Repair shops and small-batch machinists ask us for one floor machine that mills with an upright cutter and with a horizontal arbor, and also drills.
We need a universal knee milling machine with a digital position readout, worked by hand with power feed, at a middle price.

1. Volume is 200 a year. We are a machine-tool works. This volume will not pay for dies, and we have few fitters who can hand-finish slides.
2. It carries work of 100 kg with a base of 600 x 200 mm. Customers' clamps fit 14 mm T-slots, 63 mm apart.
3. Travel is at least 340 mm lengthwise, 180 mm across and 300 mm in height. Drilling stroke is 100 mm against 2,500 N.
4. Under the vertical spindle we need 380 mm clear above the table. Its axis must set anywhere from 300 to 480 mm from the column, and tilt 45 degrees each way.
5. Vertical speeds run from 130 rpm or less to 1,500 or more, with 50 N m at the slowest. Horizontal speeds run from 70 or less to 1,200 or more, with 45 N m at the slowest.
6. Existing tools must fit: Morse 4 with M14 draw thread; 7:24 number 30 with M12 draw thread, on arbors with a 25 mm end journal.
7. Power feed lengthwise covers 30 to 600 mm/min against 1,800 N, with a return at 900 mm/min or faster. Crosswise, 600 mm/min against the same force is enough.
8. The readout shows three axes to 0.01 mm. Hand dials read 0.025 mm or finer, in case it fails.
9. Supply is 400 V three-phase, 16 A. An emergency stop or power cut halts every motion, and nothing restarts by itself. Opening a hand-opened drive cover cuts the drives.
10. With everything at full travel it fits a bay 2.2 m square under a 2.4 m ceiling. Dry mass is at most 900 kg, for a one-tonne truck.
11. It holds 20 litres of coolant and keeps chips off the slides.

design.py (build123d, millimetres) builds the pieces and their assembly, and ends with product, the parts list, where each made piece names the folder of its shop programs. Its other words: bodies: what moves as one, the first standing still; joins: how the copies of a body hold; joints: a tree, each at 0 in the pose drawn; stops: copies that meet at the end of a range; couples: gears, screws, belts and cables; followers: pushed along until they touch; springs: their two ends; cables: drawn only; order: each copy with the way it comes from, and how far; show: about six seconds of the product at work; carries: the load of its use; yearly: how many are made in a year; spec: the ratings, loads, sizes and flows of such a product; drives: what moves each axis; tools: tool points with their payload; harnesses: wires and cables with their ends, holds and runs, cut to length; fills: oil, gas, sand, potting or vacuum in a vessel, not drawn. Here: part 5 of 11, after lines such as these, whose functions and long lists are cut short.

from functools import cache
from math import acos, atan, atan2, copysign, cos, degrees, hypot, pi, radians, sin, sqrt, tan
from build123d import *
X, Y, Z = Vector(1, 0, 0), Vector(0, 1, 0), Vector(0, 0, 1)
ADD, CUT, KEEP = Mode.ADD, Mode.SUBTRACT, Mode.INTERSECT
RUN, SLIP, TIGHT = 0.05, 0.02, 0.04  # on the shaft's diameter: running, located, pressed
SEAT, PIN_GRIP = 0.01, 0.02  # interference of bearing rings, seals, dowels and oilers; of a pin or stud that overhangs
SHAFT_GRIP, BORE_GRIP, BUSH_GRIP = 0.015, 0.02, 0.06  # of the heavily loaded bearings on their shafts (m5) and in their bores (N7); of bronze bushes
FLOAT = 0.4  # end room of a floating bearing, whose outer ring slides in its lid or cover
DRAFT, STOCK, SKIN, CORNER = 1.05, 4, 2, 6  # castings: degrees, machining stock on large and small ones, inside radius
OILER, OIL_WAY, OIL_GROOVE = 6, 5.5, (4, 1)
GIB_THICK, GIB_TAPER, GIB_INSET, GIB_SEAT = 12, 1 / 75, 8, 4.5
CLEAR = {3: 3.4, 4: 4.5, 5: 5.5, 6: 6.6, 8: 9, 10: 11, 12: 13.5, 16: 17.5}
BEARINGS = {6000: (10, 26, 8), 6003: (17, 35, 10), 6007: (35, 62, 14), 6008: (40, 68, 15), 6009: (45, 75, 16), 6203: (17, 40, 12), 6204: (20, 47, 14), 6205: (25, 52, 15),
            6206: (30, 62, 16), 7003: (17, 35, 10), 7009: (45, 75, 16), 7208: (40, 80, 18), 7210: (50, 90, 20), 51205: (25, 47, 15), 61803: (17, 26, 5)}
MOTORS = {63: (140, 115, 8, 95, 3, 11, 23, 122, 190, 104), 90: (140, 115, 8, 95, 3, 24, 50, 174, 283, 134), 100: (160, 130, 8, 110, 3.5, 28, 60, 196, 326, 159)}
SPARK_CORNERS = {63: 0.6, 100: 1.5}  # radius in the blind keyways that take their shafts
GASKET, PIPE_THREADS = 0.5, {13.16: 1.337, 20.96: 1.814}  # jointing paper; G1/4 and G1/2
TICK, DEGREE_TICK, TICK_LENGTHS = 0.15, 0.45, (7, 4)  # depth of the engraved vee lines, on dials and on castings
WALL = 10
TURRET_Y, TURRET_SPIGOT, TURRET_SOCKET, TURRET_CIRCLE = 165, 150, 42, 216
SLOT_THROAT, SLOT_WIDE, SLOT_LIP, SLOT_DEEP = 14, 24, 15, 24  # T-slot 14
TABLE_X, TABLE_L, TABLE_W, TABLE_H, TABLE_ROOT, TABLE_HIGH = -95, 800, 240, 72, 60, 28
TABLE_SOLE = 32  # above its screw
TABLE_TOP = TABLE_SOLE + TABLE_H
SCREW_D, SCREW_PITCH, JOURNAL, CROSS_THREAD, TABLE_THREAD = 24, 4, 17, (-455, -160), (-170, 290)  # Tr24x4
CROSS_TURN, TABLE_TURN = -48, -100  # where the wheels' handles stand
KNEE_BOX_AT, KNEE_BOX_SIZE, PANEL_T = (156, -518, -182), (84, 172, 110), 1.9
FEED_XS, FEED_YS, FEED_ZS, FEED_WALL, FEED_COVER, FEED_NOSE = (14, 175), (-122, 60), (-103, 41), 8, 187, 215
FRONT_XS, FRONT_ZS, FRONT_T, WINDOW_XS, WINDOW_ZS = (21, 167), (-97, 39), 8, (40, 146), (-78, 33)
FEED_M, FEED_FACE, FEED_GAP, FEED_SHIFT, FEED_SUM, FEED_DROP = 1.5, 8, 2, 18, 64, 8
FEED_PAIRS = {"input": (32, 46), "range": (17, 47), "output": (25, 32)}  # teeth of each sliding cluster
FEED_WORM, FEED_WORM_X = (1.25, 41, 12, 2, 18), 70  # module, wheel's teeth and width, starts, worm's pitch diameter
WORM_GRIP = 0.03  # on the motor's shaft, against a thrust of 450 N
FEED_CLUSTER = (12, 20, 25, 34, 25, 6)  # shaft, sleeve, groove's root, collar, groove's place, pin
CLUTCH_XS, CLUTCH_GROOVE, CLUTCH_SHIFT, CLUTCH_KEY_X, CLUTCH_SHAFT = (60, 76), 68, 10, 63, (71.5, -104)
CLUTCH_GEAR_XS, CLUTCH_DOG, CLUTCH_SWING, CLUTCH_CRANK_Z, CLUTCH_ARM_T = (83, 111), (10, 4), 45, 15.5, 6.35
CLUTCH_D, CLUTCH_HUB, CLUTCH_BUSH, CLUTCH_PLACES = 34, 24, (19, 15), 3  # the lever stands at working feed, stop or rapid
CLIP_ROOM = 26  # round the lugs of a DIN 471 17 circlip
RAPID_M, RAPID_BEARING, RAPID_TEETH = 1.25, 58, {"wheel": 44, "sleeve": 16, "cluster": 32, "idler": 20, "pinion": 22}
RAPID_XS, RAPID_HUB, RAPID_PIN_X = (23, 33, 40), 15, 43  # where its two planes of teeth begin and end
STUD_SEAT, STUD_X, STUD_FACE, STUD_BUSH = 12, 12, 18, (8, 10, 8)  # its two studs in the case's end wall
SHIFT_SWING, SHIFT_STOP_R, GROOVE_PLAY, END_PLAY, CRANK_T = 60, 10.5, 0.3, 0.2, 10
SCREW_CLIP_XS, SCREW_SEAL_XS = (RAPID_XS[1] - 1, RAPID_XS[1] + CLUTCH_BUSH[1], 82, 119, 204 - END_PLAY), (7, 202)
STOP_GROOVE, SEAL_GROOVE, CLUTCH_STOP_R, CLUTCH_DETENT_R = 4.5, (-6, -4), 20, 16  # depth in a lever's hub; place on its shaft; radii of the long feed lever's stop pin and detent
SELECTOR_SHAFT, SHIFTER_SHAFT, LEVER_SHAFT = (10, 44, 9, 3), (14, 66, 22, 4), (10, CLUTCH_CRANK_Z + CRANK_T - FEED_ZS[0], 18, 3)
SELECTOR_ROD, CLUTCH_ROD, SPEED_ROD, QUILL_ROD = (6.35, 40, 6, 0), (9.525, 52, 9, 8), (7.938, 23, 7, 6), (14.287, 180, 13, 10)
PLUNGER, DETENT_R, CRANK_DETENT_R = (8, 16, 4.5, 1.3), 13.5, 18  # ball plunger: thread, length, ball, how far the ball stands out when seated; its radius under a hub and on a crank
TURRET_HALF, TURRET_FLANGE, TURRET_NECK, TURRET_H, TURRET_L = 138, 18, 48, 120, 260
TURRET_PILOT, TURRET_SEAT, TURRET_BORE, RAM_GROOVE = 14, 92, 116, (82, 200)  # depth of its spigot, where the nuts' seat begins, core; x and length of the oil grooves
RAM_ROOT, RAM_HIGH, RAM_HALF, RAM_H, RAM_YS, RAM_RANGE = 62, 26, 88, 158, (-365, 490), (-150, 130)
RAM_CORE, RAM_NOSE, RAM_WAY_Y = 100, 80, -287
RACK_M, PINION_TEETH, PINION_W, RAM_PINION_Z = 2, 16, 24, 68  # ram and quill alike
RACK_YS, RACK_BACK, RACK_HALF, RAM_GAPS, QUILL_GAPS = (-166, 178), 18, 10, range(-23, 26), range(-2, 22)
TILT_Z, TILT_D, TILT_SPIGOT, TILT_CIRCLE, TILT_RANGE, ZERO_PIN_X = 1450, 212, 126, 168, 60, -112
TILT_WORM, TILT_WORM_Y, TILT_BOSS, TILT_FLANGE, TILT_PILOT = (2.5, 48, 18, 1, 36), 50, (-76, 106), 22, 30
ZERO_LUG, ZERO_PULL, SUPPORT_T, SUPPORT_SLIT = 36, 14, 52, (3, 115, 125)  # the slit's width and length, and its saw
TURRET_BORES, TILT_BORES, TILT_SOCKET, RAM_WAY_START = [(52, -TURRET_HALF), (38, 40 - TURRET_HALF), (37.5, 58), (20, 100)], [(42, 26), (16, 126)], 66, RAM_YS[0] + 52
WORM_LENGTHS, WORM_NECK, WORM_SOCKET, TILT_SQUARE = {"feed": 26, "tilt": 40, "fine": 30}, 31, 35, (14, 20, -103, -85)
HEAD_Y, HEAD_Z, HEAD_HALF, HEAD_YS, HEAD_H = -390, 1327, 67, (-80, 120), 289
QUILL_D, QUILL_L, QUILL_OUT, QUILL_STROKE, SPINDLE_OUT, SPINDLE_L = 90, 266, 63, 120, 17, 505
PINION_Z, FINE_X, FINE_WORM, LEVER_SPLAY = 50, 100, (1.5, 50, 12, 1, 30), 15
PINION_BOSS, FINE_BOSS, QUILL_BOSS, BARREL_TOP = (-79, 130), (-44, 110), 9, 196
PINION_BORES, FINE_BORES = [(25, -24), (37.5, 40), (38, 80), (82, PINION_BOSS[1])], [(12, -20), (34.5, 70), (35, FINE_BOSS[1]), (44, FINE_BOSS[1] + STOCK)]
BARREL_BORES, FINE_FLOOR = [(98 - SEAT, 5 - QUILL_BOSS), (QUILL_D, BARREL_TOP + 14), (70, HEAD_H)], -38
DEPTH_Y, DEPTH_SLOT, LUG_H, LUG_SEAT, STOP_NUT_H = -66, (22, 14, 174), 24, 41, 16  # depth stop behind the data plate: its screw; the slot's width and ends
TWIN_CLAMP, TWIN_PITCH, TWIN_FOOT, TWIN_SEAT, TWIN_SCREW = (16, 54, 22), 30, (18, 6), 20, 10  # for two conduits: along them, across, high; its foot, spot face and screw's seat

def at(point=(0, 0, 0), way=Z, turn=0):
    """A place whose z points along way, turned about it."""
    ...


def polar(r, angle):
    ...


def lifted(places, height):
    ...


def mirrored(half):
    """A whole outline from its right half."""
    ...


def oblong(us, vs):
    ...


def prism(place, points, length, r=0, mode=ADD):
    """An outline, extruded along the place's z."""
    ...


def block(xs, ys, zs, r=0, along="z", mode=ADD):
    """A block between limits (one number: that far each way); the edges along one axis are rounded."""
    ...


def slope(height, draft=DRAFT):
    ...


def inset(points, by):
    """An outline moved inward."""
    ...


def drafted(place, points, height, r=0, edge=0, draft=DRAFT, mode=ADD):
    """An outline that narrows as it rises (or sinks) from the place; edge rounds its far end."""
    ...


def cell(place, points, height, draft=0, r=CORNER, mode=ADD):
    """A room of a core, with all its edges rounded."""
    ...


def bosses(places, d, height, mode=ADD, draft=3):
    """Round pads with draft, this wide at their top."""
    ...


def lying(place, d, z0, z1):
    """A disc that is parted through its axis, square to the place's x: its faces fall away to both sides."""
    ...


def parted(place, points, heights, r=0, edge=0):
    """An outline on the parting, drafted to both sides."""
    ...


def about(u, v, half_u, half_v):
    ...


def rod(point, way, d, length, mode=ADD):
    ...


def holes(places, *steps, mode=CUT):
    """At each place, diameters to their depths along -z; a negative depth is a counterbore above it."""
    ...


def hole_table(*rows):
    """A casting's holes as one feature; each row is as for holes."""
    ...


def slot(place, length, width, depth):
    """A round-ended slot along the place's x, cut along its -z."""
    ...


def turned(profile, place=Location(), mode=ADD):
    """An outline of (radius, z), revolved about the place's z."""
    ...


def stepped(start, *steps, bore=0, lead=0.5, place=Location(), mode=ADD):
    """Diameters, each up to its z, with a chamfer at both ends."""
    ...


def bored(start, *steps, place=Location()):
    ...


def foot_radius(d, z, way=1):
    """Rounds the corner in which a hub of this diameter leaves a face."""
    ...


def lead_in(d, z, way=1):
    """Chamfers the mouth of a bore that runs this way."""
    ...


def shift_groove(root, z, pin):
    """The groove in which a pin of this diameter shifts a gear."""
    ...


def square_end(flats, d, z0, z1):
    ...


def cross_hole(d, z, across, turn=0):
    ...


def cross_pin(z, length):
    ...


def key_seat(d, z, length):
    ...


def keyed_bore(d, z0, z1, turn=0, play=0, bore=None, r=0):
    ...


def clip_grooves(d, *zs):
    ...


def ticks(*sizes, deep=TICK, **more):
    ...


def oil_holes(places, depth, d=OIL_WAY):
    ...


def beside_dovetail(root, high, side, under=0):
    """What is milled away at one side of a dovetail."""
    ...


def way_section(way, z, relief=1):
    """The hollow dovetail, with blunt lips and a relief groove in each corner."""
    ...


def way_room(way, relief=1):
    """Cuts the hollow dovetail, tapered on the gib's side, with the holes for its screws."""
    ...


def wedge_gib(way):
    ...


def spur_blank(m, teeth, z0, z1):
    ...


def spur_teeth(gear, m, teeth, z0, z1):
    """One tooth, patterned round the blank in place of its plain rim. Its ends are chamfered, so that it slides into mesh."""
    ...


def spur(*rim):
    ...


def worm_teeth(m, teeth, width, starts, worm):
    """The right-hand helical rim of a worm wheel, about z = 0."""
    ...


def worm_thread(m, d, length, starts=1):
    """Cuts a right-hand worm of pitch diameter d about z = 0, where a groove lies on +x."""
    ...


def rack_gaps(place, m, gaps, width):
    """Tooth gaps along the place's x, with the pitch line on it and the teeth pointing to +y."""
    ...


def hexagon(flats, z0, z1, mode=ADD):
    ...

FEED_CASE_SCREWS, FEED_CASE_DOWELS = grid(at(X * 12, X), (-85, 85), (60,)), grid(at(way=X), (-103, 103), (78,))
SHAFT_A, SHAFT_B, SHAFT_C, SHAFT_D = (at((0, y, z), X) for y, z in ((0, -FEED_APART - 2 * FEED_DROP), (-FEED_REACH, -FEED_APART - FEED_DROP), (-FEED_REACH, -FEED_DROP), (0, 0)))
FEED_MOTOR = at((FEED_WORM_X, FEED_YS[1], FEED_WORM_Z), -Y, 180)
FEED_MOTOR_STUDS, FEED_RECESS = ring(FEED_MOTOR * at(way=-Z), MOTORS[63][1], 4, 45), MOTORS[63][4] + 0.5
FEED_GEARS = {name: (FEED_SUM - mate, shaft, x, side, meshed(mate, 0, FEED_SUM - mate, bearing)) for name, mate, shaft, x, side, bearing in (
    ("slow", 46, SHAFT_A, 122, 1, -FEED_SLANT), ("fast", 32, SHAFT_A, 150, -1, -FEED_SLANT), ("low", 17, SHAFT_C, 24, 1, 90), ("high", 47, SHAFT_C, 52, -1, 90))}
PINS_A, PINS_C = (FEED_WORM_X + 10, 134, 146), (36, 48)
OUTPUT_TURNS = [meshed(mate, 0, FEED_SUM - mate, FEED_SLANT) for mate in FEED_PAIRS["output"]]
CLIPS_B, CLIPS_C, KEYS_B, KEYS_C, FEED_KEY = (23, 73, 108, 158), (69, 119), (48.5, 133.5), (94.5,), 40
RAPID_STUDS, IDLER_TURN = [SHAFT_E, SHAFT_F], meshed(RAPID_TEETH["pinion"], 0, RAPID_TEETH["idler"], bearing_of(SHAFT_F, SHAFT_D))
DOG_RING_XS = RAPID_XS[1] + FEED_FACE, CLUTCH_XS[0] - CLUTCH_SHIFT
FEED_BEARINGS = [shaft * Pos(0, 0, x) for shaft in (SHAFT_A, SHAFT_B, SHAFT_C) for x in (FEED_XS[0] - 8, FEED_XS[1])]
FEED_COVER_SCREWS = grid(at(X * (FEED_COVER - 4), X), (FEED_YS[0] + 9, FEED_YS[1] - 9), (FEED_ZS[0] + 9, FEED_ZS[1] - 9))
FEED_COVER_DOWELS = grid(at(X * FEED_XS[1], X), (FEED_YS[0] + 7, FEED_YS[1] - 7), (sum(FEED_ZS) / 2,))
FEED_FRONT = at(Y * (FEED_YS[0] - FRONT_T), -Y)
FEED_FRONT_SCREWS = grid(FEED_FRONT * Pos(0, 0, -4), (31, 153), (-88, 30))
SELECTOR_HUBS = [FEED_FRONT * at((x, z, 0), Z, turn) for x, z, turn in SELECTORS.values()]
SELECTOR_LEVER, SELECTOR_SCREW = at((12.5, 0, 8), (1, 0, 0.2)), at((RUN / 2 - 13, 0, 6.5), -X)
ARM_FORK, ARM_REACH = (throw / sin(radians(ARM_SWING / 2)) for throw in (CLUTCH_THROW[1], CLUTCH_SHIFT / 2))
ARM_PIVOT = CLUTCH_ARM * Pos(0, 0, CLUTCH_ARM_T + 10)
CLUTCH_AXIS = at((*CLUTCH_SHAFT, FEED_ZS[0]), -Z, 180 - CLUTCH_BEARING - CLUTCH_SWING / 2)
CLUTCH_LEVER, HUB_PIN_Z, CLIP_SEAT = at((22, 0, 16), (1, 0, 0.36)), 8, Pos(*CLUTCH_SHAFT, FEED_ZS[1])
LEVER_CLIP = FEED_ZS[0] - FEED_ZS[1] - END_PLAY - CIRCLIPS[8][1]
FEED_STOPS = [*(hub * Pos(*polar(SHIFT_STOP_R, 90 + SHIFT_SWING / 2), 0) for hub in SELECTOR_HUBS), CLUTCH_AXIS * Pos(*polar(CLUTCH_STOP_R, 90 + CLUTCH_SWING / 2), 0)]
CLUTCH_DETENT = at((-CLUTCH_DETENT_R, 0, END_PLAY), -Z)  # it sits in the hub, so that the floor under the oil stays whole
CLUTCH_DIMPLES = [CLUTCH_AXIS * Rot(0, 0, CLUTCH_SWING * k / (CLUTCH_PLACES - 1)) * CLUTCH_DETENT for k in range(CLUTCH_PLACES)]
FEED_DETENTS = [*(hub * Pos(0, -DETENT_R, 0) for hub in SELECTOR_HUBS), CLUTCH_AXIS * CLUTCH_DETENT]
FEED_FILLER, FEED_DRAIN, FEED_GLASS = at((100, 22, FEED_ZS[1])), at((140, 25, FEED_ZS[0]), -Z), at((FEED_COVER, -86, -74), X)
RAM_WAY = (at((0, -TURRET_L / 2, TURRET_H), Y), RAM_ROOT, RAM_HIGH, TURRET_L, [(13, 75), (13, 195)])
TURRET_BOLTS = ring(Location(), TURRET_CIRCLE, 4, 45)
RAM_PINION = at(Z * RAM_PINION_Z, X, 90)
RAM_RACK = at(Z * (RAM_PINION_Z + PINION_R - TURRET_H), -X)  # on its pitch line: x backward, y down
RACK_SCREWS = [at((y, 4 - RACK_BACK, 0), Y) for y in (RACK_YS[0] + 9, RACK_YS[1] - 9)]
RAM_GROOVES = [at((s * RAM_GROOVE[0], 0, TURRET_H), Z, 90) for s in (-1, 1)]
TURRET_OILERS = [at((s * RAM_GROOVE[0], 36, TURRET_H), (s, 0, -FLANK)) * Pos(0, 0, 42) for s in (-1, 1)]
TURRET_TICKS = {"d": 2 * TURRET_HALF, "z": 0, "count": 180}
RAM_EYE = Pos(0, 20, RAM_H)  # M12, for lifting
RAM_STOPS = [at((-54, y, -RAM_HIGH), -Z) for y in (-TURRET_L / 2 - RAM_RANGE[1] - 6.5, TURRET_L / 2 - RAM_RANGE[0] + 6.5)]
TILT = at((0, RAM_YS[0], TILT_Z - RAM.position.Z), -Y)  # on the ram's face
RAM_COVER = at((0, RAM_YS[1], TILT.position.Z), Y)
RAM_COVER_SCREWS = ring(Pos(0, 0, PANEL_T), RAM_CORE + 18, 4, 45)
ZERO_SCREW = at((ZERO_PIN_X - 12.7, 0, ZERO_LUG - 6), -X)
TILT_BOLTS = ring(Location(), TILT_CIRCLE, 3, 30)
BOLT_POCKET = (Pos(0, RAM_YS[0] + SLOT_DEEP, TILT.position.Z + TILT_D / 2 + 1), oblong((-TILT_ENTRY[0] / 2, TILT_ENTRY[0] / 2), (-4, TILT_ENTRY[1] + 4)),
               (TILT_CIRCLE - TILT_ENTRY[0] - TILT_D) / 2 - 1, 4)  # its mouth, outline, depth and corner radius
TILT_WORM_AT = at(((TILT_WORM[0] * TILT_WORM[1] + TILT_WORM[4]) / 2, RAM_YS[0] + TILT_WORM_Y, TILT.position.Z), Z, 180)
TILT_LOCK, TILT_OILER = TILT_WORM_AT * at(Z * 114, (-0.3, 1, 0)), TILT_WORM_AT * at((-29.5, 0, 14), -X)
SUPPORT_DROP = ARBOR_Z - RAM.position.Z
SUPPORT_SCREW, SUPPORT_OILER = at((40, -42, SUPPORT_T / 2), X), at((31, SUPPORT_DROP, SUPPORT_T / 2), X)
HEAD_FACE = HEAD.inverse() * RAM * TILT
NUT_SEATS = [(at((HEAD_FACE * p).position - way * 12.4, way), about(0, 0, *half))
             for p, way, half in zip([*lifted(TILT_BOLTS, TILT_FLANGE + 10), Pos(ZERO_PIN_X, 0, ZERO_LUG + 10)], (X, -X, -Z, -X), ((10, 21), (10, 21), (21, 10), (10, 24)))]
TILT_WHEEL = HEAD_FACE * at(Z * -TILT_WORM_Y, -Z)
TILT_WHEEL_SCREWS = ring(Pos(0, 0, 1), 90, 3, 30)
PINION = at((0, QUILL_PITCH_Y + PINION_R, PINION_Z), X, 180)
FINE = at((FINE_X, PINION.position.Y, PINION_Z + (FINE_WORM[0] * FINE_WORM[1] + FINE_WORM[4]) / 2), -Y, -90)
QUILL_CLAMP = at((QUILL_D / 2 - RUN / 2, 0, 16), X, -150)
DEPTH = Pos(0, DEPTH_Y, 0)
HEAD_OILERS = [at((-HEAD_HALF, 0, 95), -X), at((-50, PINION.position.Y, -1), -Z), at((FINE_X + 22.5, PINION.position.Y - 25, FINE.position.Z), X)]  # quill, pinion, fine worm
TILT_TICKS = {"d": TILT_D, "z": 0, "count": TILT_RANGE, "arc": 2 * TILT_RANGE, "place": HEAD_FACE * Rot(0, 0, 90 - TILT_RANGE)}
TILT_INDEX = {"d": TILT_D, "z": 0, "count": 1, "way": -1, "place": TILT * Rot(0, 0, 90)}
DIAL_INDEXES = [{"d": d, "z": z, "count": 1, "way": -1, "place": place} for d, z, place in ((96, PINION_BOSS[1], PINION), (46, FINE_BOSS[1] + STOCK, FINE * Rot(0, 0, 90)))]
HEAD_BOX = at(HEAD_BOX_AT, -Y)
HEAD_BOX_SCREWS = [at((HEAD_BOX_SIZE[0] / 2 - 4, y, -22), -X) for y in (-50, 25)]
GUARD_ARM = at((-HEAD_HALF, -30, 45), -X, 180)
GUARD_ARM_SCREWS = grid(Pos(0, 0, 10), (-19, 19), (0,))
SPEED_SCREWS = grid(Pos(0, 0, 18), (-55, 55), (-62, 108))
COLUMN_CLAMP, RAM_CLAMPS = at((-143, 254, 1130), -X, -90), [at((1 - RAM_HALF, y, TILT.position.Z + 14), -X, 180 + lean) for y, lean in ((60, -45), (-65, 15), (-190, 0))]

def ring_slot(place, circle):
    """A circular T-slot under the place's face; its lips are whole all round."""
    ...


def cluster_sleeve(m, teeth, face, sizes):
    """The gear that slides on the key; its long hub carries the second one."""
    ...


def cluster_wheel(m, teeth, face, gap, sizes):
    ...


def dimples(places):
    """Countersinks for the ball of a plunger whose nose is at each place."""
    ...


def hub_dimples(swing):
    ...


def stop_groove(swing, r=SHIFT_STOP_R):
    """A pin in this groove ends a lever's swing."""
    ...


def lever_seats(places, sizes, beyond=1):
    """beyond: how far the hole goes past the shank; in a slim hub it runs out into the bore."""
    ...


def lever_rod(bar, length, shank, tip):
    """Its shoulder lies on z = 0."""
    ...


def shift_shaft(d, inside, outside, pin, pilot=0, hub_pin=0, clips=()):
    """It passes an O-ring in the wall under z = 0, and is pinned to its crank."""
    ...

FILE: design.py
def shift_crank(sizes, reach, pin, fan=0):
    """fan: half the width of a sector for the detent."""
    d, hub = sizes[0], 0.8 * sizes[0]
    side = [(-hub, hub), (CRANK_DETENT_R, fan) if fan else (d / 2, hub), (reach + pin, pin)]
    with BuildPart() as crank:
        prism(Location(), [*((u, -v) for u, v in side), *side[::-1]], CRANK_T, 5)
        holes([Pos(0, 0, CRANK_T)], (d - 2, CRANK_T))
        holes([Pos(reach, 0, CRANK_T)], (pin - PIN_GRIP, CRANK_T))
        cross_hole(sizes[3], CRANK_T / 2, 2 * d, 90)
        dimples(CRANK_DIMPLES if fan else [])
    return crank.part


def across(z, length):
    """Where a pin lies that crosses a lever's shaft."""
    return Rot(0, 0, 90) * cross_pin(z, length)


CRANK_DIMPLES = [at((*polar(CRANK_DETENT_R, s * SHIFT_SWING / 2), CRANK_T + END_PLAY), -Z) for s in (-1, 1)]


@cache
def make_o_ring(bore):
    with BuildPart() as seal:
        Torus((bore + 1.5) / 2, 0.75)
    return seal.part


@cache
def make_screw_plug(d, length, collar, flats):
    with BuildPart() as plug:  # DIN 910
        stepped(-length, (d, 0), (collar, 3))
        hexagon(flats, 3, 9)
    return plug.part


@cache
def make_breather():
    with BuildPart() as plug:  # G1/4
        stepped(-8, (13.16, 1), (15, 9))
        hexagon(17, 0, 5)
        bored(-8, (5, 7.5))
        cross_hole(2, 6.8, 16)
    return plug.part


def gasket(points, inner, r, screws, dowels=(), bosses=0):
    with BuildPart() as paper:
        prism(Location(), points, GASKET, 6)
        prism(Location(), inner, GASKET, r, CUT)
        for places, d in ((screws, CLEAR[6]), (dowels, 6.2)):
            for place in places:
                if bosses:
                    rod(tuple(place.position)[:2], Z, bosses, GASKET)
                rod(tuple(place.position)[:2], Z, d, GASKET, CUT)
    return paper.part


# ---- Feed box
FEED_OUTLINE, FEED_WINDOW = oblong(FEED_YS, FEED_ZS), oblong(WINDOW_XS, WINDOW_ZS)


def feed_case_form():
    """Cast on the face that meets the table."""
    sole = at(X * -SKIN, X)
    with BuildPart() as form:
        drafted(sole, inset(oblong((FEED_YS[0] - SKIN, FEED_YS[1] + SKIN), FEED_ZS), -slope(FEED_XS[1] + SKIN)), FEED_XS[1] + 2 * SKIN, 8)
        drafted(sole, oblong((2 - TABLE_W / 2, TABLE_W / 2 - 2), (TABLE_SOLE - 8, TABLE_TOP - 3)), 18 + SKIN, 8, 2, 2)
    return form.part


def feed_case_hollow():
    with BuildPart() as core:
        cell(at(X * FEED_XS[0], X), inset(FEED_OUTLINE, FEED_WALL), FEED_XS[1] - 6, r=4)
        for places, d in ((FEED_COVER_SCREWS, 14), (FEED_COVER_DOWELS, 12)):
            holes([at((FEED_COVER, p.position.Y, p.position.Z), X) for p in places], (d, 36))
        holes([FEED_MOTOR], (48, -12))
        holes(FEED_MOTOR_STUDS, (16, 18))
        holes(FEED_FRONT_SCREWS[:2], (16, 21))
        rod(X * -SKIN, X, 22, FEED_XS[0] + 2 * SKIN)
    return core.part


def make_feed_case():
    form, hollow = feed_case_form(), feed_case_hollow()
    with BuildPart() as case:
        add(form)
        add(hollow, mode=CUT)
        block((0, FEED_XS[1] - GASKET), (FEED_YS[0] + GASKET, TABLE_W), TABLE_W, mode=KEEP)
        block((20, FEED_NOSE), (FEED_YS[1], TABLE_W), TABLE_W, mode=CUT)
        prism(FEED_FRONT, FEED_WINDOW, -FRONT_T - FEED_WALL - 4, 8, CUT)
        dimples(CLUTCH_DIMPLES)
        hole_table(
            ([SHAFT_D], (30 - SEAT, -SCREW_SEAL_XS[0]), (BEARINGS[61803][1] - SEAT, -SCREW_SEAL_XS[0] - BEARINGS[61803][2])),
            (FEED_BEARINGS[::2], (26 - SEAT, -8), (20, 1)),
            (lifted(RAPID_STUDS, STUD_X), (STUD_SEAT, STUD_X), (STUD_FACE, -STOCK)),
            ([FEED_MOTOR], (MOTORS[63][0] + 2, 8), (MOTORS[63][3], -FEED_RECESS), (35 - SEAT, -12)),  # IEC 63 B5
            (FEED_MOTOR_STUDS, (8, 14.5)),
            (FEED_CASE_SCREWS, (CLEAR[10], 12), (17, -6)),
            (FEED_CASE_DOWELS, (6 + SLIP, -18)),
            (FEED_COVER_SCREWS, (6, 26)),
            (FEED_COVER_DOWELS, (6 - SEAT, 14)),
            (FEED_FRONT_SCREWS, (6, 16)),
            ([CLUTCH_AXIS], (52, -STOCK), (10, FEED_WALL)),
            ([ARM_PIVOT, CLIP_SEAT], (15, -STOCK), (8, 10)),
            (FEED_STOPS[3:], (3, 6.5)),
            ([FEED_FILLER, FEED_DRAIN], (21, -STOCK), (13.16, FEED_WALL)),
        )
    return case.part


def make_cover_gasket():
    flat = lambda places: [at(way=X).inverse() * p for p in places]
    return gasket(inset(FEED_OUTLINE, 0.5), inset(FEED_OUTLINE, FEED_WALL), 4, flat(FEED_COVER_SCREWS), flat(FEED_COVER_DOWELS), 12)


def make_front_gasket():
    return gasket(oblong(FRONT_XS, FRONT_ZS), FEED_WINDOW, 8, [FEED_FRONT.inverse() * p for p in FEED_FRONT_SCREWS])


def feed_cover_form():
    with BuildPart() as form:
        drafted(at(X * (FEED_XS[1] - SKIN), X), FEED_OUTLINE, FEED_COVER - FEED_XS[1] + SKIN, 6, 3, 2)
        turned([(0, FEED_COVER - 5), (36, FEED_COVER - 5), (35, FEED_NOSE - 14), (25, FEED_NOSE - 9), (24, FEED_NOSE + SKIN), (0, FEED_NOSE + SKIN)], SHAFT_D)
        bosses(lifted([SHAFT_A, SHAFT_B], FEED_COVER), 34, 10)
        fillet([e for e in form.edges().filter_by(GeomType.CIRCLE) if e.radius > 15 and abs(e.center().X - FEED_COVER) < 0.01], 1.4)
    return form.part


def make_feed_cover():
    form = feed_cover_form()
    with BuildPart() as cover:
        add(form)
        block((FEED_XS[1], FEED_NOSE), TABLE_W, TABLE_W, mode=KEEP)
        bored(FEED_XS[1], (30 - SEAT, SCREW_SEAL_XS[1]), (35 - SEAT, FEED_NOSE), place=SHAFT_D)
        holes(FEED_BEARINGS[1::2], (26 + SLIP, -BEARINGS[6000][2] - FLOAT))
        holes(FEED_COVER_SCREWS, (CLEAR[6], 8), (11, -4))
        holes(FEED_COVER_DOWELS, (6 + SLIP, FEED_XS[1] - FEED_COVER))
        holes([FEED_GLASS], (20.96, FEED_COVER - FEED_XS[1]))
    return cover.part


def feed_front_form():
    with BuildPart() as form:
        drafted(FEED_FRONT * Pos(0, 0, SKIN), oblong(FRONT_XS, FRONT_ZS), -FRONT_T - 2 * SKIN, 5, draft=2)
        bosses([p * at(Z * (-FRONT_T - SKIN), -Z) for p in SELECTOR_HUBS], 15, SELECTOR_SHAFT[1] - CRANK_T - FRONT_T)
    return form.part


def make_feed_front():
    form = feed_front_form()
    with BuildPart() as front:
        add(form)
        with BuildPart(mode=KEEP):
            prism(FEED_FRONT, inset(FEED_WINDOW, -50), -FRONT_T)
            prism(FEED_FRONT, inset(FEED_WINDOW, 0.5), CRANK_T + END_PLAY - SELECTOR_SHAFT[1], 8)  # locates it in the window
        holes(SELECTOR_HUBS, SELECTOR_SHAFT[:2])
        holes(FEED_STOPS[:3], (3, 7))
        holes(FEED_DETENTS[:3], (PLUNGER[0], FRONT_T + SKIN))
        holes(FEED_FRONT_SCREWS, (CLEAR[6], 4), (11, -4))
    return front.part


def worm_blank(name, sizes):
    m, _, _, starts, d = sizes
    stepped(-WORM_LENGTHS[name] / 2, (d + 2 * m, WORM_LENGTHS[name] / 2), lead=0)
    worm_thread(m, d, WORM_LENGTHS[name], starts)


def make_feed_worm():
    with BuildPart() as worm:  # its socket takes the motor's shaft and runs in a lip seal, through which the worm comes out with the motor
        worm_blank("feed", FEED_WORM)
        stepped(12, (14, WORM_NECK), (22, FEED_YS[1] - FEED_RECESS))
        keyed_bore(MOTORS[63][5], WORM_SOCKET, FEED_YS[1], bore=MOTORS[63][5] - WORM_GRIP, r=SPARK_CORNERS[63])
    return worm.part


@cache
def make_feed_worm_wheel():
    with BuildPart() as wheel:
        worm_teeth(*FEED_WORM)
        stepped(5, (20, 14))
        Hole(6)
        cross_hole(4, 10, 22, -90)
    return wheel.part


def feed_shaft(pins=(), keys=(), clips=()):
    with BuildPart() as shaft:
        stepped(FEED_XS[0] - 7.5, (10 + SEAT, FEED_XS[0]), (12 - RUN, FEED_XS[1]), (10 + SEAT, FEED_XS[1] + 7.5))
        for x in pins:
            cross_hole(4, x, 14)
        for x in keys:
            key_seat(12, x, FEED_KEY)
        clip_grooves(12, *clips)
    return shaft.part


@cache
def make_feed_first_shaft():
    return feed_shaft(pins=(RAPID_PIN_X, *PINS_A))


@cache
def make_feed_second_shaft():
    return feed_shaft(keys=KEYS_B, clips=CLIPS_B)


@cache
def make_feed_third_shaft():
    return feed_shaft(PINS_C, KEYS_C, CLIPS_C)


def feed_gear(name):
    teeth, _, _, side, turn = FEED_GEARS[name]
    rim = FEED_M, teeth, 0, FEED_FACE
    with BuildPart() as gear:
        spur_blank(*rim)
        rod(Z * (FEED_FACE / 2), Z * side, 20, FEED_FACE / 2 + 8)
        foot_radius(20, FEED_FACE * (side > 0), side)
        Hole(6)
        cross_hole(4, FEED_FACE / 2 + side * 8, 22, -turn)
        spur_teeth(gear, *rim)
    return gear.part


@cache
def make_feed_slow_gear():
    return feed_gear("slow")


@cache
def make_feed_fast_gear():
    return feed_gear("fast")


@cache
def make_feed_low_gear():
    return feed_gear("low")


@cache
def make_feed_high_gear():
    return feed_gear("high")


@cache
def make_input_cluster_sleeve():
    return cluster_sleeve(FEED_M, FEED_PAIRS["input"][0], FEED_FACE, FEED_CLUSTER)


@cache
def make_input_cluster_wheel():
    return cluster_wheel(FEED_M, FEED_PAIRS["input"][1], FEED_FACE, FEED_GAP, FEED_CLUSTER)


@cache
def make_range_cluster_sleeve():
    return cluster_sleeve(FEED_M, FEED_PAIRS["range"][0], FEED_FACE, FEED_CLUSTER)


@cache
def make_range_cluster_wheel():
    return cluster_wheel(FEED_M, FEED_PAIRS["range"][1], FEED_FACE, FEED_GAP, FEED_CLUSTER)


@cache
def make_output_cluster_sleeve():
    return cluster_sleeve(FEED_M, FEED_PAIRS["output"][0], FEED_FACE, FEED_CLUSTER)


@cache
def make_output_cluster_wheel():
    return cluster_wheel(FEED_M, FEED_PAIRS["output"][1], FEED_FACE, FEED_GAP, FEED_CLUSTER)


def make_clutch_gear():
    first, second = CLUTCH_GEAR_XS
    rim = FEED_M, FEED_SUM - FEED_PAIRS["output"][1], first, first + FEED_FACE
    with BuildPart() as gear:  # runs free on the output shaft
        spur_blank(*rim)
        stepped(CLUTCH_XS[1], (CLUTCH_D, first + 1), (CLUTCH_HUB + 3, second), (CLUTCH_HUB + TIGHT, second + FEED_FACE))
        foot_radius(CLUTCH_D, first, -1)
        foot_radius(CLUTCH_HUB + 3, first + FEED_FACE)
        bored(CLUTCH_XS[1], (CLIP_ROOM, first), (CLUTCH_BUSH[0], second + FEED_FACE))
        prism(at(Z * CLUTCH_XS[1], Z, TABLE_TURN - OUTPUT_TURNS[1]), about(0, 0, CLUTCH_DOG[0] / 2, 18), CLUTCH_DOG[1] + 0.5, mode=CUT)
        spur_teeth(gear, *rim)
    return gear.part


@cache
def make_clutch_wheel():
    rim = FEED_M, FEED_SUM - FEED_PAIRS["output"][0], 0, FEED_FACE
    with BuildPart() as gear:
        spur_blank(*rim)
        Hole(CLUTCH_HUB / 2)
        lead_in(CLUTCH_HUB, 0)
        spur_teeth(gear, *rim)
    return gear.part


def make_feed_clutch():
    dogs = [sorted((face, face + way * CLUTCH_DOG[1])) for face, way in zip(CLUTCH_XS, (-1, 1))]
    with BuildPart() as clutch:  # two dogs at each end
        stepped(dogs[0][0], (CLUTCH_D, dogs[1][1]))
        shift_groove(FEED_CLUSTER[2], CLUTCH_GROOVE, FEED_CLUSTER[5])
        for low, high in dogs:
            bored(low, (CLIP_ROOM, high))
            for side in (-1, 1):
                block((side * (CLUTCH_DOG[0] / 2 - RUN), side * CLUTCH_D), CLUTCH_D, (low, high), mode=CUT)
        keyed_bore(JOURNAL, *CLUTCH_XS, play=RUN, bore=JOURNAL + RUN)
    return clutch.part


def make_rapid_wheel():
    first = RAPID_XS[0] + 1
    rim = RAPID_M, RAPID_TEETH["wheel"], first, first + FEED_FACE
    with BuildPart() as gear:  # pinned to the first shaft
        spur_blank(*rim)
        stepped(first + 1, (20, RAPID_PIN_X + 4))
        foot_radius(20, first + FEED_FACE)
        bored(first, (FEED_CLUSTER[0], RAPID_PIN_X + 4))
        cross_hole(4, RAPID_PIN_X, 22)
        spur_teeth(gear, *rim)
    return gear.part


@cache
def make_rapid_stud():
    with BuildPart() as stud:
        stepped(0, (STUD_SEAT + PIN_GRIP, STUD_X), (STUD_FACE - 3, RAPID_XS[0] - END_PLAY), (STUD_BUSH[0] - RUN, RAPID_XS[2] + 3))
        clip_grooves(STUD_BUSH[0], RAPID_XS[2])
    return stud.part


def make_rapid_cluster_sleeve():
    first, second, end = RAPID_XS
    rim = RAPID_M, RAPID_TEETH["sleeve"], first, second
    with BuildPart() as gear:
        spur_blank(*rim)
        stepped(first + 1, (RAPID_HUB + TIGHT, end))
        foot_radius(RAPID_HUB + TIGHT, second)
        bored(first, (STUD_BUSH[1], end))
        spur_teeth(gear, *rim)
    return gear.part


def make_rapid_cluster_wheel():
    rim = RAPID_M, RAPID_TEETH["cluster"], *RAPID_XS[1:]
    with BuildPart() as gear:
        spur_blank(*rim)
        bored(RAPID_XS[1], (RAPID_HUB, RAPID_XS[2]))
        lead_in(RAPID_HUB, RAPID_XS[1])
        spur_teeth(gear, *rim)
    return gear.part


def make_rapid_idler():
    first, second, end = RAPID_XS
    rim = RAPID_M, RAPID_TEETH["idler"], second, end
    with BuildPart() as gear:  # gives the rapid traverse the direction of the working feed
        spur_blank(*rim)
        stepped(first, (RAPID_HUB, end - 1))
        foot_radius(RAPID_HUB, second, -1)
        bored(first, (STUD_BUSH[1], end))
        spur_teeth(gear, *rim)
    return gear.part


def make_rapid_pinion():
    first, (bore, length) = RAPID_XS[1], CLUTCH_BUSH
    rim = RAPID_M, RAPID_TEETH["pinion"], first, DOG_RING_XS[0]
    with BuildPart() as gear:  # runs free on the output shaft
        spur_blank(*rim)
        stepped(first + 1, (CLUTCH_HUB + TIGHT, first + length))
        bored(first, (bore, first + length))
        spur_teeth(gear, *rim)
    return gear.part


def make_dog_ring():
    with BuildPart() as part:  # on the rapid pinion's hub
        stepped(DOG_RING_XS[0], (CLUTCH_D, DOG_RING_XS[1]), bore=CLUTCH_HUB)
        lead_in(CLUTCH_HUB, DOG_RING_XS[0])
        bored(SCREW_CLIP_XS[1], (CLIP_ROOM, DOG_RING_XS[1]))
        block(CLUTCH_DOG[0] / 2, CLUTCH_D, (DOG_RING_XS[1] - CLUTCH_DOG[1] - 0.5, DOG_RING_XS[1]), mode=CUT)
    return part.part


def make_clutch_shaft():
    return shift_shaft(*LEVER_SHAFT, pilot=19.5, hub_pin=4, clips=[LEVER_CLIP])


def make_clutch_hub():
    with BuildPart() as hub:
        stepped(END_PLAY, (50, 24), lead=1)
        bored(0, (LEVER_SHAFT[0], LEVER_SHAFT[2] + 1))
        holes([at((0, 15 * side, HUB_PIN_Z), Y * side) for side in (-1, 1)], (4, 15), (4.5, -11))
        lever_seats([CLUTCH_LEVER], CLUTCH_ROD)
        stop_groove(CLUTCH_SWING, CLUTCH_STOP_R)
        holes([CLUTCH_DETENT], (PLUNGER[0], 24))
    return hub.part


def make_clutch_arm():
    top = Pos(0, 0, CLUTCH_ARM_T)
    with BuildPart() as arm:
        block((-ARM_FORK - 5, ARM_REACH + 8), 10, (0, CLUTCH_ARM_T), 3)
        slot(top * Pos(-ARM_FORK - 5, 0, 0), 22, 6 + 2 * GROOVE_PLAY, CLUTCH_ARM_T)
        holes([top], (6, CLUTCH_ARM_T))
        holes([top * Pos(ARM_REACH, 0, 0)], (6 - PIN_GRIP, CLUTCH_ARM_T))
    return arm.part


def make_clutch_lever():
    return lever_rod(*CLUTCH_ROD)


@cache
def make_selector():
    with BuildPart() as hub:
        stepped(END_PLAY, (36, 3), (28, 13), lead=1)
        bored(0, (SELECTOR_SHAFT[0], SELECTOR_SHAFT[2] + 1))
        holes([SELECTOR_SCREW], (5, 10), (5, -2))
        lever_seats([SELECTOR_LEVER], SELECTOR_ROD, 5)
        stop_groove(SHIFT_SWING)
        dimples(hub_dimples(SHIFT_SWING))
    return hub.part


@cache
def make_selector_shaft():
    return shift_shaft(*SELECTOR_SHAFT)


@cache
def make_selector_lever():
    return lever_rod(*SELECTOR_ROD)


@cache
def make_selector_crank():
    return shift_crank(SELECTOR_SHAFT, FEED_SHIFT, 6)


# ---- Turret and ram
def turret_form():
    """Cast lying, parted through its axis and the pinion's."""
    half, axis = TURRET_L / 2 + 3, Rot(0, 0, 90)
    with BuildPart() as form:
        lying(axis, TURRET_SPIGOT + 6, -TURRET_PILOT - SKIN, 0)
        lying(axis, 2 * TURRET_HALF + 6, -3, TURRET_FLANGE + SKIN)
        turned([(0, TURRET_FLANGE), (84, TURRET_FLANGE), (72, TURRET_FLANGE + 12), (72, TURRET_NECK + 6), (0, TURRET_NECK + 6)])
        parted(at(way=-Y), mirrored([(70, TURRET_NECK - 2), (108, TURRET_NECK + 21), (121, TURRET_H - 31), (121, TURRET_H + 5)]), (-half, half), 4)
        lying(RAM_PINION * axis, 50, -TURRET_HALF - 3, -60)
        lying(RAM_PINION * axis, 40, 60, 108)
    return form.part


def turret_hollow():
    with BuildPart() as core:
        cell(Pos(0, 0, TURRET_NECK + 9), about(0, 0, 60, TURRET_L / 2 - 10), 14, r=5)
        rod(Z * (-TURRET_PILOT - STOCK), Z, TURRET_BORE, TURRET_H + TURRET_PILOT + 10)
        block(RAM_ROOT - 2, TURRET_L / 2 + STOCK, (TURRET_H - RAM_HIGH + 3, TURRET_H + 12), 5, "y")
        stepped(54, (40, 70), place=RAM_PINION, mode=CUT)
    return core.part

def make_turret():
    form, hollow = turret_form(), turret_hollow()
    with BuildPart() as turret:
        add(form)
        add(hollow, mode=CUT)
        with BuildPart(mode=KEEP):  # what the machining leaves
            turned([(0, -TURRET_PILOT), ((TURRET_SPIGOT - RUN) / 2 - 1, -TURRET_PILOT), ((TURRET_SPIGOT - RUN) / 2, 1 - TURRET_PILOT), ((TURRET_SPIGOT - RUN) / 2, 0), (TURRET_HALF, 0), (TURRET_HALF, TURRET_FLANGE),
                    (TURRET_SEAT, TURRET_FLANGE), (TURRET_SEAT, TURRET_FLANGE + 6), (TURRET_L, TURRET_FLANGE + 6), (TURRET_L, TURRET_H), (0, TURRET_H)])
            for side in (-1, 1):
                block(TURRET_L, (side * TURRET_L / 2, side * TURRET_L), (TURRET_NECK - 10, TURRET_H), mode=CUT)
            way_room(RAM_WAY)
            block(RACK_HALF + 2, TURRET_L / 2, (RAM_PINION_Z + 12, TURRET_H), mode=CUT)
            bored(-TURRET_HALF - 6, *TURRET_BORES, place=RAM_PINION)
            holes(lifted(TURRET_BOLTS, TURRET_FLANGE), (CLEAR[12], TURRET_FLANGE))
            for place in RAM_GROOVES:
                slot(place, RAM_GROOVE[1], *OIL_GROOVE)
            holes(TURRET_OILERS, (10, -20))
            oil_holes(TURRET_OILERS, 46, 4.5)
        ticks(deep=DEGREE_TICK, **TURRET_TICKS)
    return turret.part


@cache
def make_slot_bolt(length):
    with BuildPart() as bolt:  # DIN 787 M12 x 14
        block(10, 10, (1 - SLOT_DEEP, -SLOT_LIP), 3)
        stepped(-SLOT_LIP - 1, (12, length - SLOT_LIP))
    return bolt.part


@cache
def make_ram_gib():
    return wedge_gib(RAM_WAY)


RAM_PINION_STEPS, RAM_PINION_SQUARE = [(25 - RUN, 40 - TURRET_HALF), (34, -60), (26.5, 57.8), (20 - RUN, 96)], (17, 25, -TURRET_HALF - 22, -TURRET_HALF - 2)


@cache
def make_ram_pinion():
    with BuildPart() as shaft:
        stepped(RAM_PINION_SQUARE[2], *RAM_PINION_STEPS, lead=1)
        spur(RACK_M, PINION_TEETH, -PINION_W / 2 + 1, PINION_W / 2 - 1)
        square_end(*RAM_PINION_SQUARE)
    return shaft.part


@cache
def make_bronze_bush():
    with BuildPart() as bush:  # with an oil hole
        stepped(0, (38 + BUSH_GRIP, 40 - END_PLAY), bore=25)
        rod(Z * 20, X, 4, 20, CUT)
    return bush.part


def ram_form():
    """Parted level with the axis of its flange."""
    (front, back), middle = RAM_YS, TILT.position.Z
    plan, (foot, dome) = oblong((-RAM_HALF - 0.5, RAM_HALF + 0.5), (front + 60, back + STOCK)), TILT_BOSS
    with BuildPart() as form:
        drafted(Pos(0, 0, middle), plan, RAM_H - middle)
        fillet(form.edges().filter_by(Axis.Y).group_by(Axis.Z)[-1], 30)
        drafted(Pos(0, 0, middle), plan, -middle - 3)
        drafted(Pos(0, 0, -3), oblong((-RAM_ROOT - 20, RAM_ROOT + 20), (RAM_WAY_Y, back + 2.5)), -RAM_HIGH)
        with BuildPart():
            turned([(0, 6), (TILT_D / 2, 6), (TILT_D / 2, -32), (86, -RAM_NOSE), (0, -RAM_NOSE - 12)], TILT)
            turned([(0, 6), (13, 6), (13, -24), (0, -26)], TILT * Pos(ZERO_PIN_X, 0, 0))
            prism(at(X * -TILT_D, X), [(front - 5, middle), (front - 5 + slope(TILT_D), middle - TILT_D), (0, middle), (front - 5 + slope(TILT_D), middle + TILT_D)], 2 * TILT_D, mode=KEEP)
        with BuildPart() as boss:
            turned([(0, foot), (29, foot), (31, 0), (28.4, dome + 29), (0, dome + 29)], TILT_WORM_AT)
            fillet(boss.edges().filter_by(GeomType.CIRCLE).sort_by(Axis.Z)[-1], 24)
    return form.part


def ram_hollow():
    front, back = RAM_YS
    with BuildPart() as core:
        cell(at(Y * (back - 9), -Y), mirrored([(48, -12), (48, 12), (RAM_HALF - 8, 20), (RAM_HALF - 8, RAM_H - 26), (RAM_HALF - 26, RAM_H - 8)]), back - front - 101)
        stepped(front - back - STOCK, (RAM_CORE, -60), (TILT_SPIGOT - 2 * STOCK, 5), lead=0, place=TILT)
        for place in (*(RAM_RACK * p for p in RACK_SCREWS), *RAM_STOPS):
            bosses([Pos(place.position.X, place.position.Y, -13)], 18, 16, CUT)
        bosses([RAM_EYE * at(Z * -7, -Z)], 30, 22, CUT)
    return core.part


def make_ram():
    (front, back), form, hollow = RAM_YS, ram_form(), ram_hollow()
    with BuildPart() as ram:
        add(form)
        add(hollow, mode=CUT)
        with BuildPart(mode=KEEP):  # what the machining leaves
            block(TILT_D, RAM_YS, 2 * RAM_H)
            block(TILT_D, (RAM_WAY_START, back), (-RAM_H, -RAM_HIGH), mode=CUT)
            for side in (-1, 1):
                prism(at(Y * RAM_WAY_START, Y), beside_dovetail(RAM_ROOT, RAM_HIGH, side), back - front, mode=CUT)
            bored(-TILT_SOCKET, (TILT_SPIGOT, 0), place=TILT)
            ring_slot(TILT, TILT_CIRCLE)
            prism(*BOLT_POCKET, mode=CUT)
            bored(-TILT_D / 2 - STOCK, *TILT_BORES, place=TILT_WORM_AT)
            oil_holes([TILT_OILER], 10)
            block(RACK_HALF, (RACK_YS[0] - 8, RACK_YS[1] + 8), (-RAM_HIGH, RAM_RACK.position.Z + RACK_BACK), 5, mode=CUT)
            hole_table(
                ([TILT_LOCK], (8, -40)),
                ([TILT_OILER], (10, -STOCK)),
                ([TILT * Pos(ZERO_PIN_X, 0, 0)], (8, 18)),
                ([RAM_RACK * p for p in RACK_SCREWS], (6, 26)),
                (RAM_STOPS, (8, 22)),
                ([RAM_EYE], (12, 29)),
                (RAM_CLAMPS, (6, 12), (TWIN_SEAT, -STOCK)),
                ([RAM_COVER * p for p in RAM_COVER_SCREWS], (5, 12)),
            )
        ticks(deep=DEGREE_TICK, **TILT_INDEX)
    return ram.part


def make_ram_cover():
    with BuildPart() as cover:  # closes the core hole
        rod((0, 0, 0), Z, RAM_CORE + 34, PANEL_T)
        holes(RAM_COVER_SCREWS, (CLEAR[5], PANEL_T))
    return cover.part


def make_ram_rack():
    with BuildPart() as rack:
        block(RACK_YS, (-RACK_BACK, RACK_M), RACK_HALF - SLIP)
        rack_gaps(Location(), RACK_M, RAM_GAPS, 22)
        holes(RACK_SCREWS, (CLEAR[6], 4), (11, -RACK_BACK))
    return rack.part


SUPPORT_JAWS = [(u, -v) for u, v in way_section((None, RAM_ROOT, RAM_HIGH), GIB_THICK / GIB_TAPER)]
SUPPORT_SAWS = [at((SUPPORT_SLIT[0] / 2, 0, SUPPORT_T / 2 + side * (SUPPORT_SLIT[2] / 2 - 2)), X) for side in (-1, 1)]  # it is slit from both faces


def arbor_support_form():
    half = SUPPORT_T / 2
    with BuildPart() as form:
        parted(Pos(0, 0, half), mirrored([(30, SUPPORT_DROP), (48, -90), (94, -48), (94, SKIN)]), (-half, half), 5, 2)
        turned([(0, 0), (32, 0), (33, half), (32, SUPPORT_T), (0, SUPPORT_T)], Pos(0, SUPPORT_DROP, 0))
        for z, deep in ((0, 18), (SUPPORT_T, -18)):
            drafted(Pos(0, 0, z), mirrored([(24, SUPPORT_DROP + 36), (38, -88), (52, -62)]), deep, 6, 3, 3, CUT)
        turned([(0, 0), (16, 0), (14, half), (16, SUPPORT_T), (0, SUPPORT_T)], Pos(0, SUPPORT_DROP, 0), CUT)
    return form.part


def make_arbor_support():
    form, (width, length, saw) = arbor_support_form(), SUPPORT_SLIT
    with BuildPart() as support:
        add(form)
        block(TILT_D, (-0.5, STOCK), TILT_D, mode=CUT)
        prism(Location(), SUPPORT_JAWS, SUPPORT_T, mode=CUT)
        for place in SUPPORT_SAWS:
            slot(place, 2 * length + saw, saw, width)
        rod(Y * SUPPORT_DROP, Z, 38, SUPPORT_T, CUT)
        hole_table(([SUPPORT_SCREW], (17, -60), (CLEAR[10], 40), (10, 76)), ([SUPPORT_OILER], (10, -STOCK)))
        oil_holes([SUPPORT_OILER], 14)
    return support.part


def make_tilt_worm():
    with BuildPart() as worm:
        worm_blank("tilt", TILT_WORM)
        stepped(TILT_SQUARE[2], (20 - RUN, -25.9), (28, 25.9), (16 - RUN, 122), lead=1)
        square_end(*TILT_SQUARE)
    return worm.part


def make_tilt_bush():
    with BuildPart() as bush:
        stepped(0, (42 + TIGHT, -26 - TILT_BOSS[0]), bore=20)
    return bush.part


def make_tilt_wheel():
    back = TILT_PILOT - TILT_WORM_Y
    with BuildPart() as wheel:  # one steel tooth holds the slackened head at full tilt; its spigot centres it in the head
        worm_teeth(*TILT_WORM)
        stepped(back - 4, (70 - 2 * RUN, back), (108, 0))
        Hole(30)
        holes(TILT_WHEEL_SCREWS, (CLEAR[8], 22), (14, -8))
    return wheel.part


@cache
def make_zero_pin():
    neck = ZERO_SCREW.position.Z
    with BuildPart() as pin:  # a screw in its neck keeps it
        stepped(1 - ZERO_PULL, (8 - SLIP, neck - ZERO_PULL - 2), (5, neck + 2.5), (8 - SLIP, ZERO_LUG), (12, ZERO_LUG + 8), (18, ZERO_LUG + 18), lead=1)
    return pin.part


# ---- Head
def head_housing_form():
    """Parted through the axes of quill and flange."""
    middle, side, (front, back) = at(way=X), at(X * HEAD_HALF, X), HEAD_YS
    worm_ys, worm_z = (PINION.position.Y - FINE_BOSS[1] - 3, PINION.position.Y - FINE_BOSS[0] + 1), FINE.position.Z
    with BuildPart() as form:
        parted(middle, oblong((front - 3.5, back), (-3.5, HEAD_H + STOCK)), (-HEAD_HALF, HEAD_HALF), 4, 3)
        parted(middle, oblong((front - 3.5, back), (HEAD_H - 5, HEAD_H + STOCK)), (-HEAD_HALF - 6, HEAD_HALF + 6), 2.5)
        lying(Location(), 104, -QUILL_BOSS - SKIN, 0)
        lying(HEAD_FACE, TILT_SPIGOT + 6, -TILT_PILOT - SKIN, 0)
        lying(HEAD_FACE, TILT_D, -3, TILT_FLANGE)
        holes([HEAD_FACE], (128, -75), mode=ADD)
        drafted(HEAD_FACE * at(way=-X), oblong((-15, 15), (-ZERO_LUG - STOCK, 4.5)), 13 - ZERO_PIN_X, 4, 3)
        bosses([PINION * Pos(0, 0, HEAD_HALF - 3)], 96, PINION_BOSS[1] + SKIN + 3 - HEAD_HALF, draft=DRAFT)
        bosses([PINION * at(Z * -HEAD_HALF, -Z)], 58, SKIN - PINION_BOSS[0] - HEAD_HALF)
        drafted(side * Pos(0, 0, -3), about(PINION.position.Y, PINION_Z / 2, 31, PINION_Z / 2), PINION_BOSS[1] - HEAD_HALF, 4, 2)
        with BuildPart() as boss:
            drafted(side, oblong(worm_ys, (worm_z - 23.6, worm_z + 23.6)), FINE_X + 23 - HEAD_HALF)
            fillet(boss.edges().filter_by(Axis.Y).group_by(Axis.X)[-1], 22.5)
        bosses([PINION * at(Z * (PINION_BOSS[1] + SKIN), -Z)], 71, 48, CUT)
    return form.part


def head_housing_hollow():
    x, (front, back) = HEAD_HALF - WALL, HEAD_YS
    with BuildPart() as core:
        cell(at(Y * (back - WALL), -Y), mirrored([(x, BARREL_TOP), (x, HEAD_H - 56), (x - 20, HEAD_H - 12)]), back - front - 2 * WALL)
        cell(Pos(0, 0, 82), mirrored([(22, 56), (x, 28), (x, back - WALL)]), BARREL_TOP - 62, r=5)
        cell(Pos(0, 0, WALL), oblong((-38, 38), (PINION.position.Y + 28, back - WALL)), 90, r=5)
        for s in (-1, 1):
            cell(Pos(0, 0, 72), [(s * 21, front + WALL), (s * x, front + WALL), (s * x, -26), (s * 21, -56)], BARREL_TOP - 52, r=4)
        block(16, (front, DEPTH_Y + 14), 2 * HEAD_H, 5, mode=CUT)  # rib of the depth screw
        stepped(-QUILL_BOSS - STOCK, (QUILL_D - 2 * STOCK, BARREL_TOP + 10), (62, HEAD_H + STOCK), lead=0)
        turned([(0, -TILT_PILOT - STOCK), (31, -TILT_PILOT - STOCK), (31, -6), (53, 6), (53, 86), (0, 86)], HEAD_FACE)
    return core.part


def make_head_housing():
    form, hollow, (width, low, high) = head_housing_form(), head_housing_hollow(), DEPTH_SLOT
    with BuildPart() as head:
        add(form)
        add(hollow, mode=CUT)
        with BuildPart(mode=KEEP):  # what the machining leaves
            block(TILT_D, (HEAD_YS[0], HEAD_FACE.position.Y + TILT_PILOT), (-QUILL_BOSS, HEAD_H))
            stepped(-TILT_PILOT, (2 * TILT_D, 0), bore=TILT_SPIGOT - RUN, lead=0, place=HEAD_FACE, mode=CUT)
            stepped(PINION_BOSS[0] - STOCK, (68, -HEAD_HALF), bore=54 - RUN, lead=0, place=PINION, mode=CUT)
            bored(-TILT_PILOT, (70, 6 - TILT_PILOT), place=HEAD_FACE)
            bored(-QUILL_BOSS, *BARREL_BORES)
            bored(PINION_BOSS[0] - STOCK, (68, PINION_BOSS[0]), *PINION_BORES, (100, PINION_BOSS[1] + STOCK), place=PINION)
            bored(FINE_FLOOR, *FINE_BORES, place=FINE)
            bored(-QUILL_BOSS, (30, 0), (8, low + 1), (12, BARREL_TOP - 6), (16, HEAD_H), place=DEPTH)
            block(width / 2, (HEAD_YS[0], -LUG_SEAT), (low, high), 6, "y", CUT)
            for place, points in NUT_SEATS:
                prism(place, points, 50, 8, CUT)
            for place, depth in zip(HEAD_OILERS, (24, 41, 8)):
                oil_holes([place], depth)
            hole_table(
                ([HEAD_FACE * p for p in lifted(TILT_BOLTS, TILT_FLANGE)], (CLEAR[12], TILT_FLANGE)),
                ([HEAD_FACE * Pos(ZERO_PIN_X, 0, ZERO_LUG)], (8, ZERO_LUG)),
                ([HEAD_FACE * ZERO_SCREW], (4, 11), (8, -2)),
                ([TILT_WHEEL * p for p in TILT_WHEEL_SCREWS], (8, 42)),
                ([QUILL_CLAMP * Pos(0, 0, -2)], (10, -26)),
                (lifted(SPEED_SCREWS, HEAD_H), (8, 40)),
                ([HEAD_BOX * p for p in HEAD_BOX_SCREWS], (6, 17)),
                ([GUARD_ARM * p for p in GUARD_ARM_SCREWS], (6, 26)),
                (HEAD_OILERS[1:], (10, -STOCK)),
            )
        for sizes in (TILT_TICKS, *DIAL_INDEXES):
            ticks(deep=DEGREE_TICK, **sizes)
    return head.part


@cache
def make_data_plate():
    with BuildPart() as plate:
        block(63, 124, (0, 0.91), 2)
    return plate.part


@cache
def make_name_plate():
    with BuildPart() as plate:
        block(122, 57, (0, 0.91), 2)
    return plate.part


LUG_OUTLINE = about(0, 0, DEPTH_SLOT[0] / 2, LUG_H / 2)
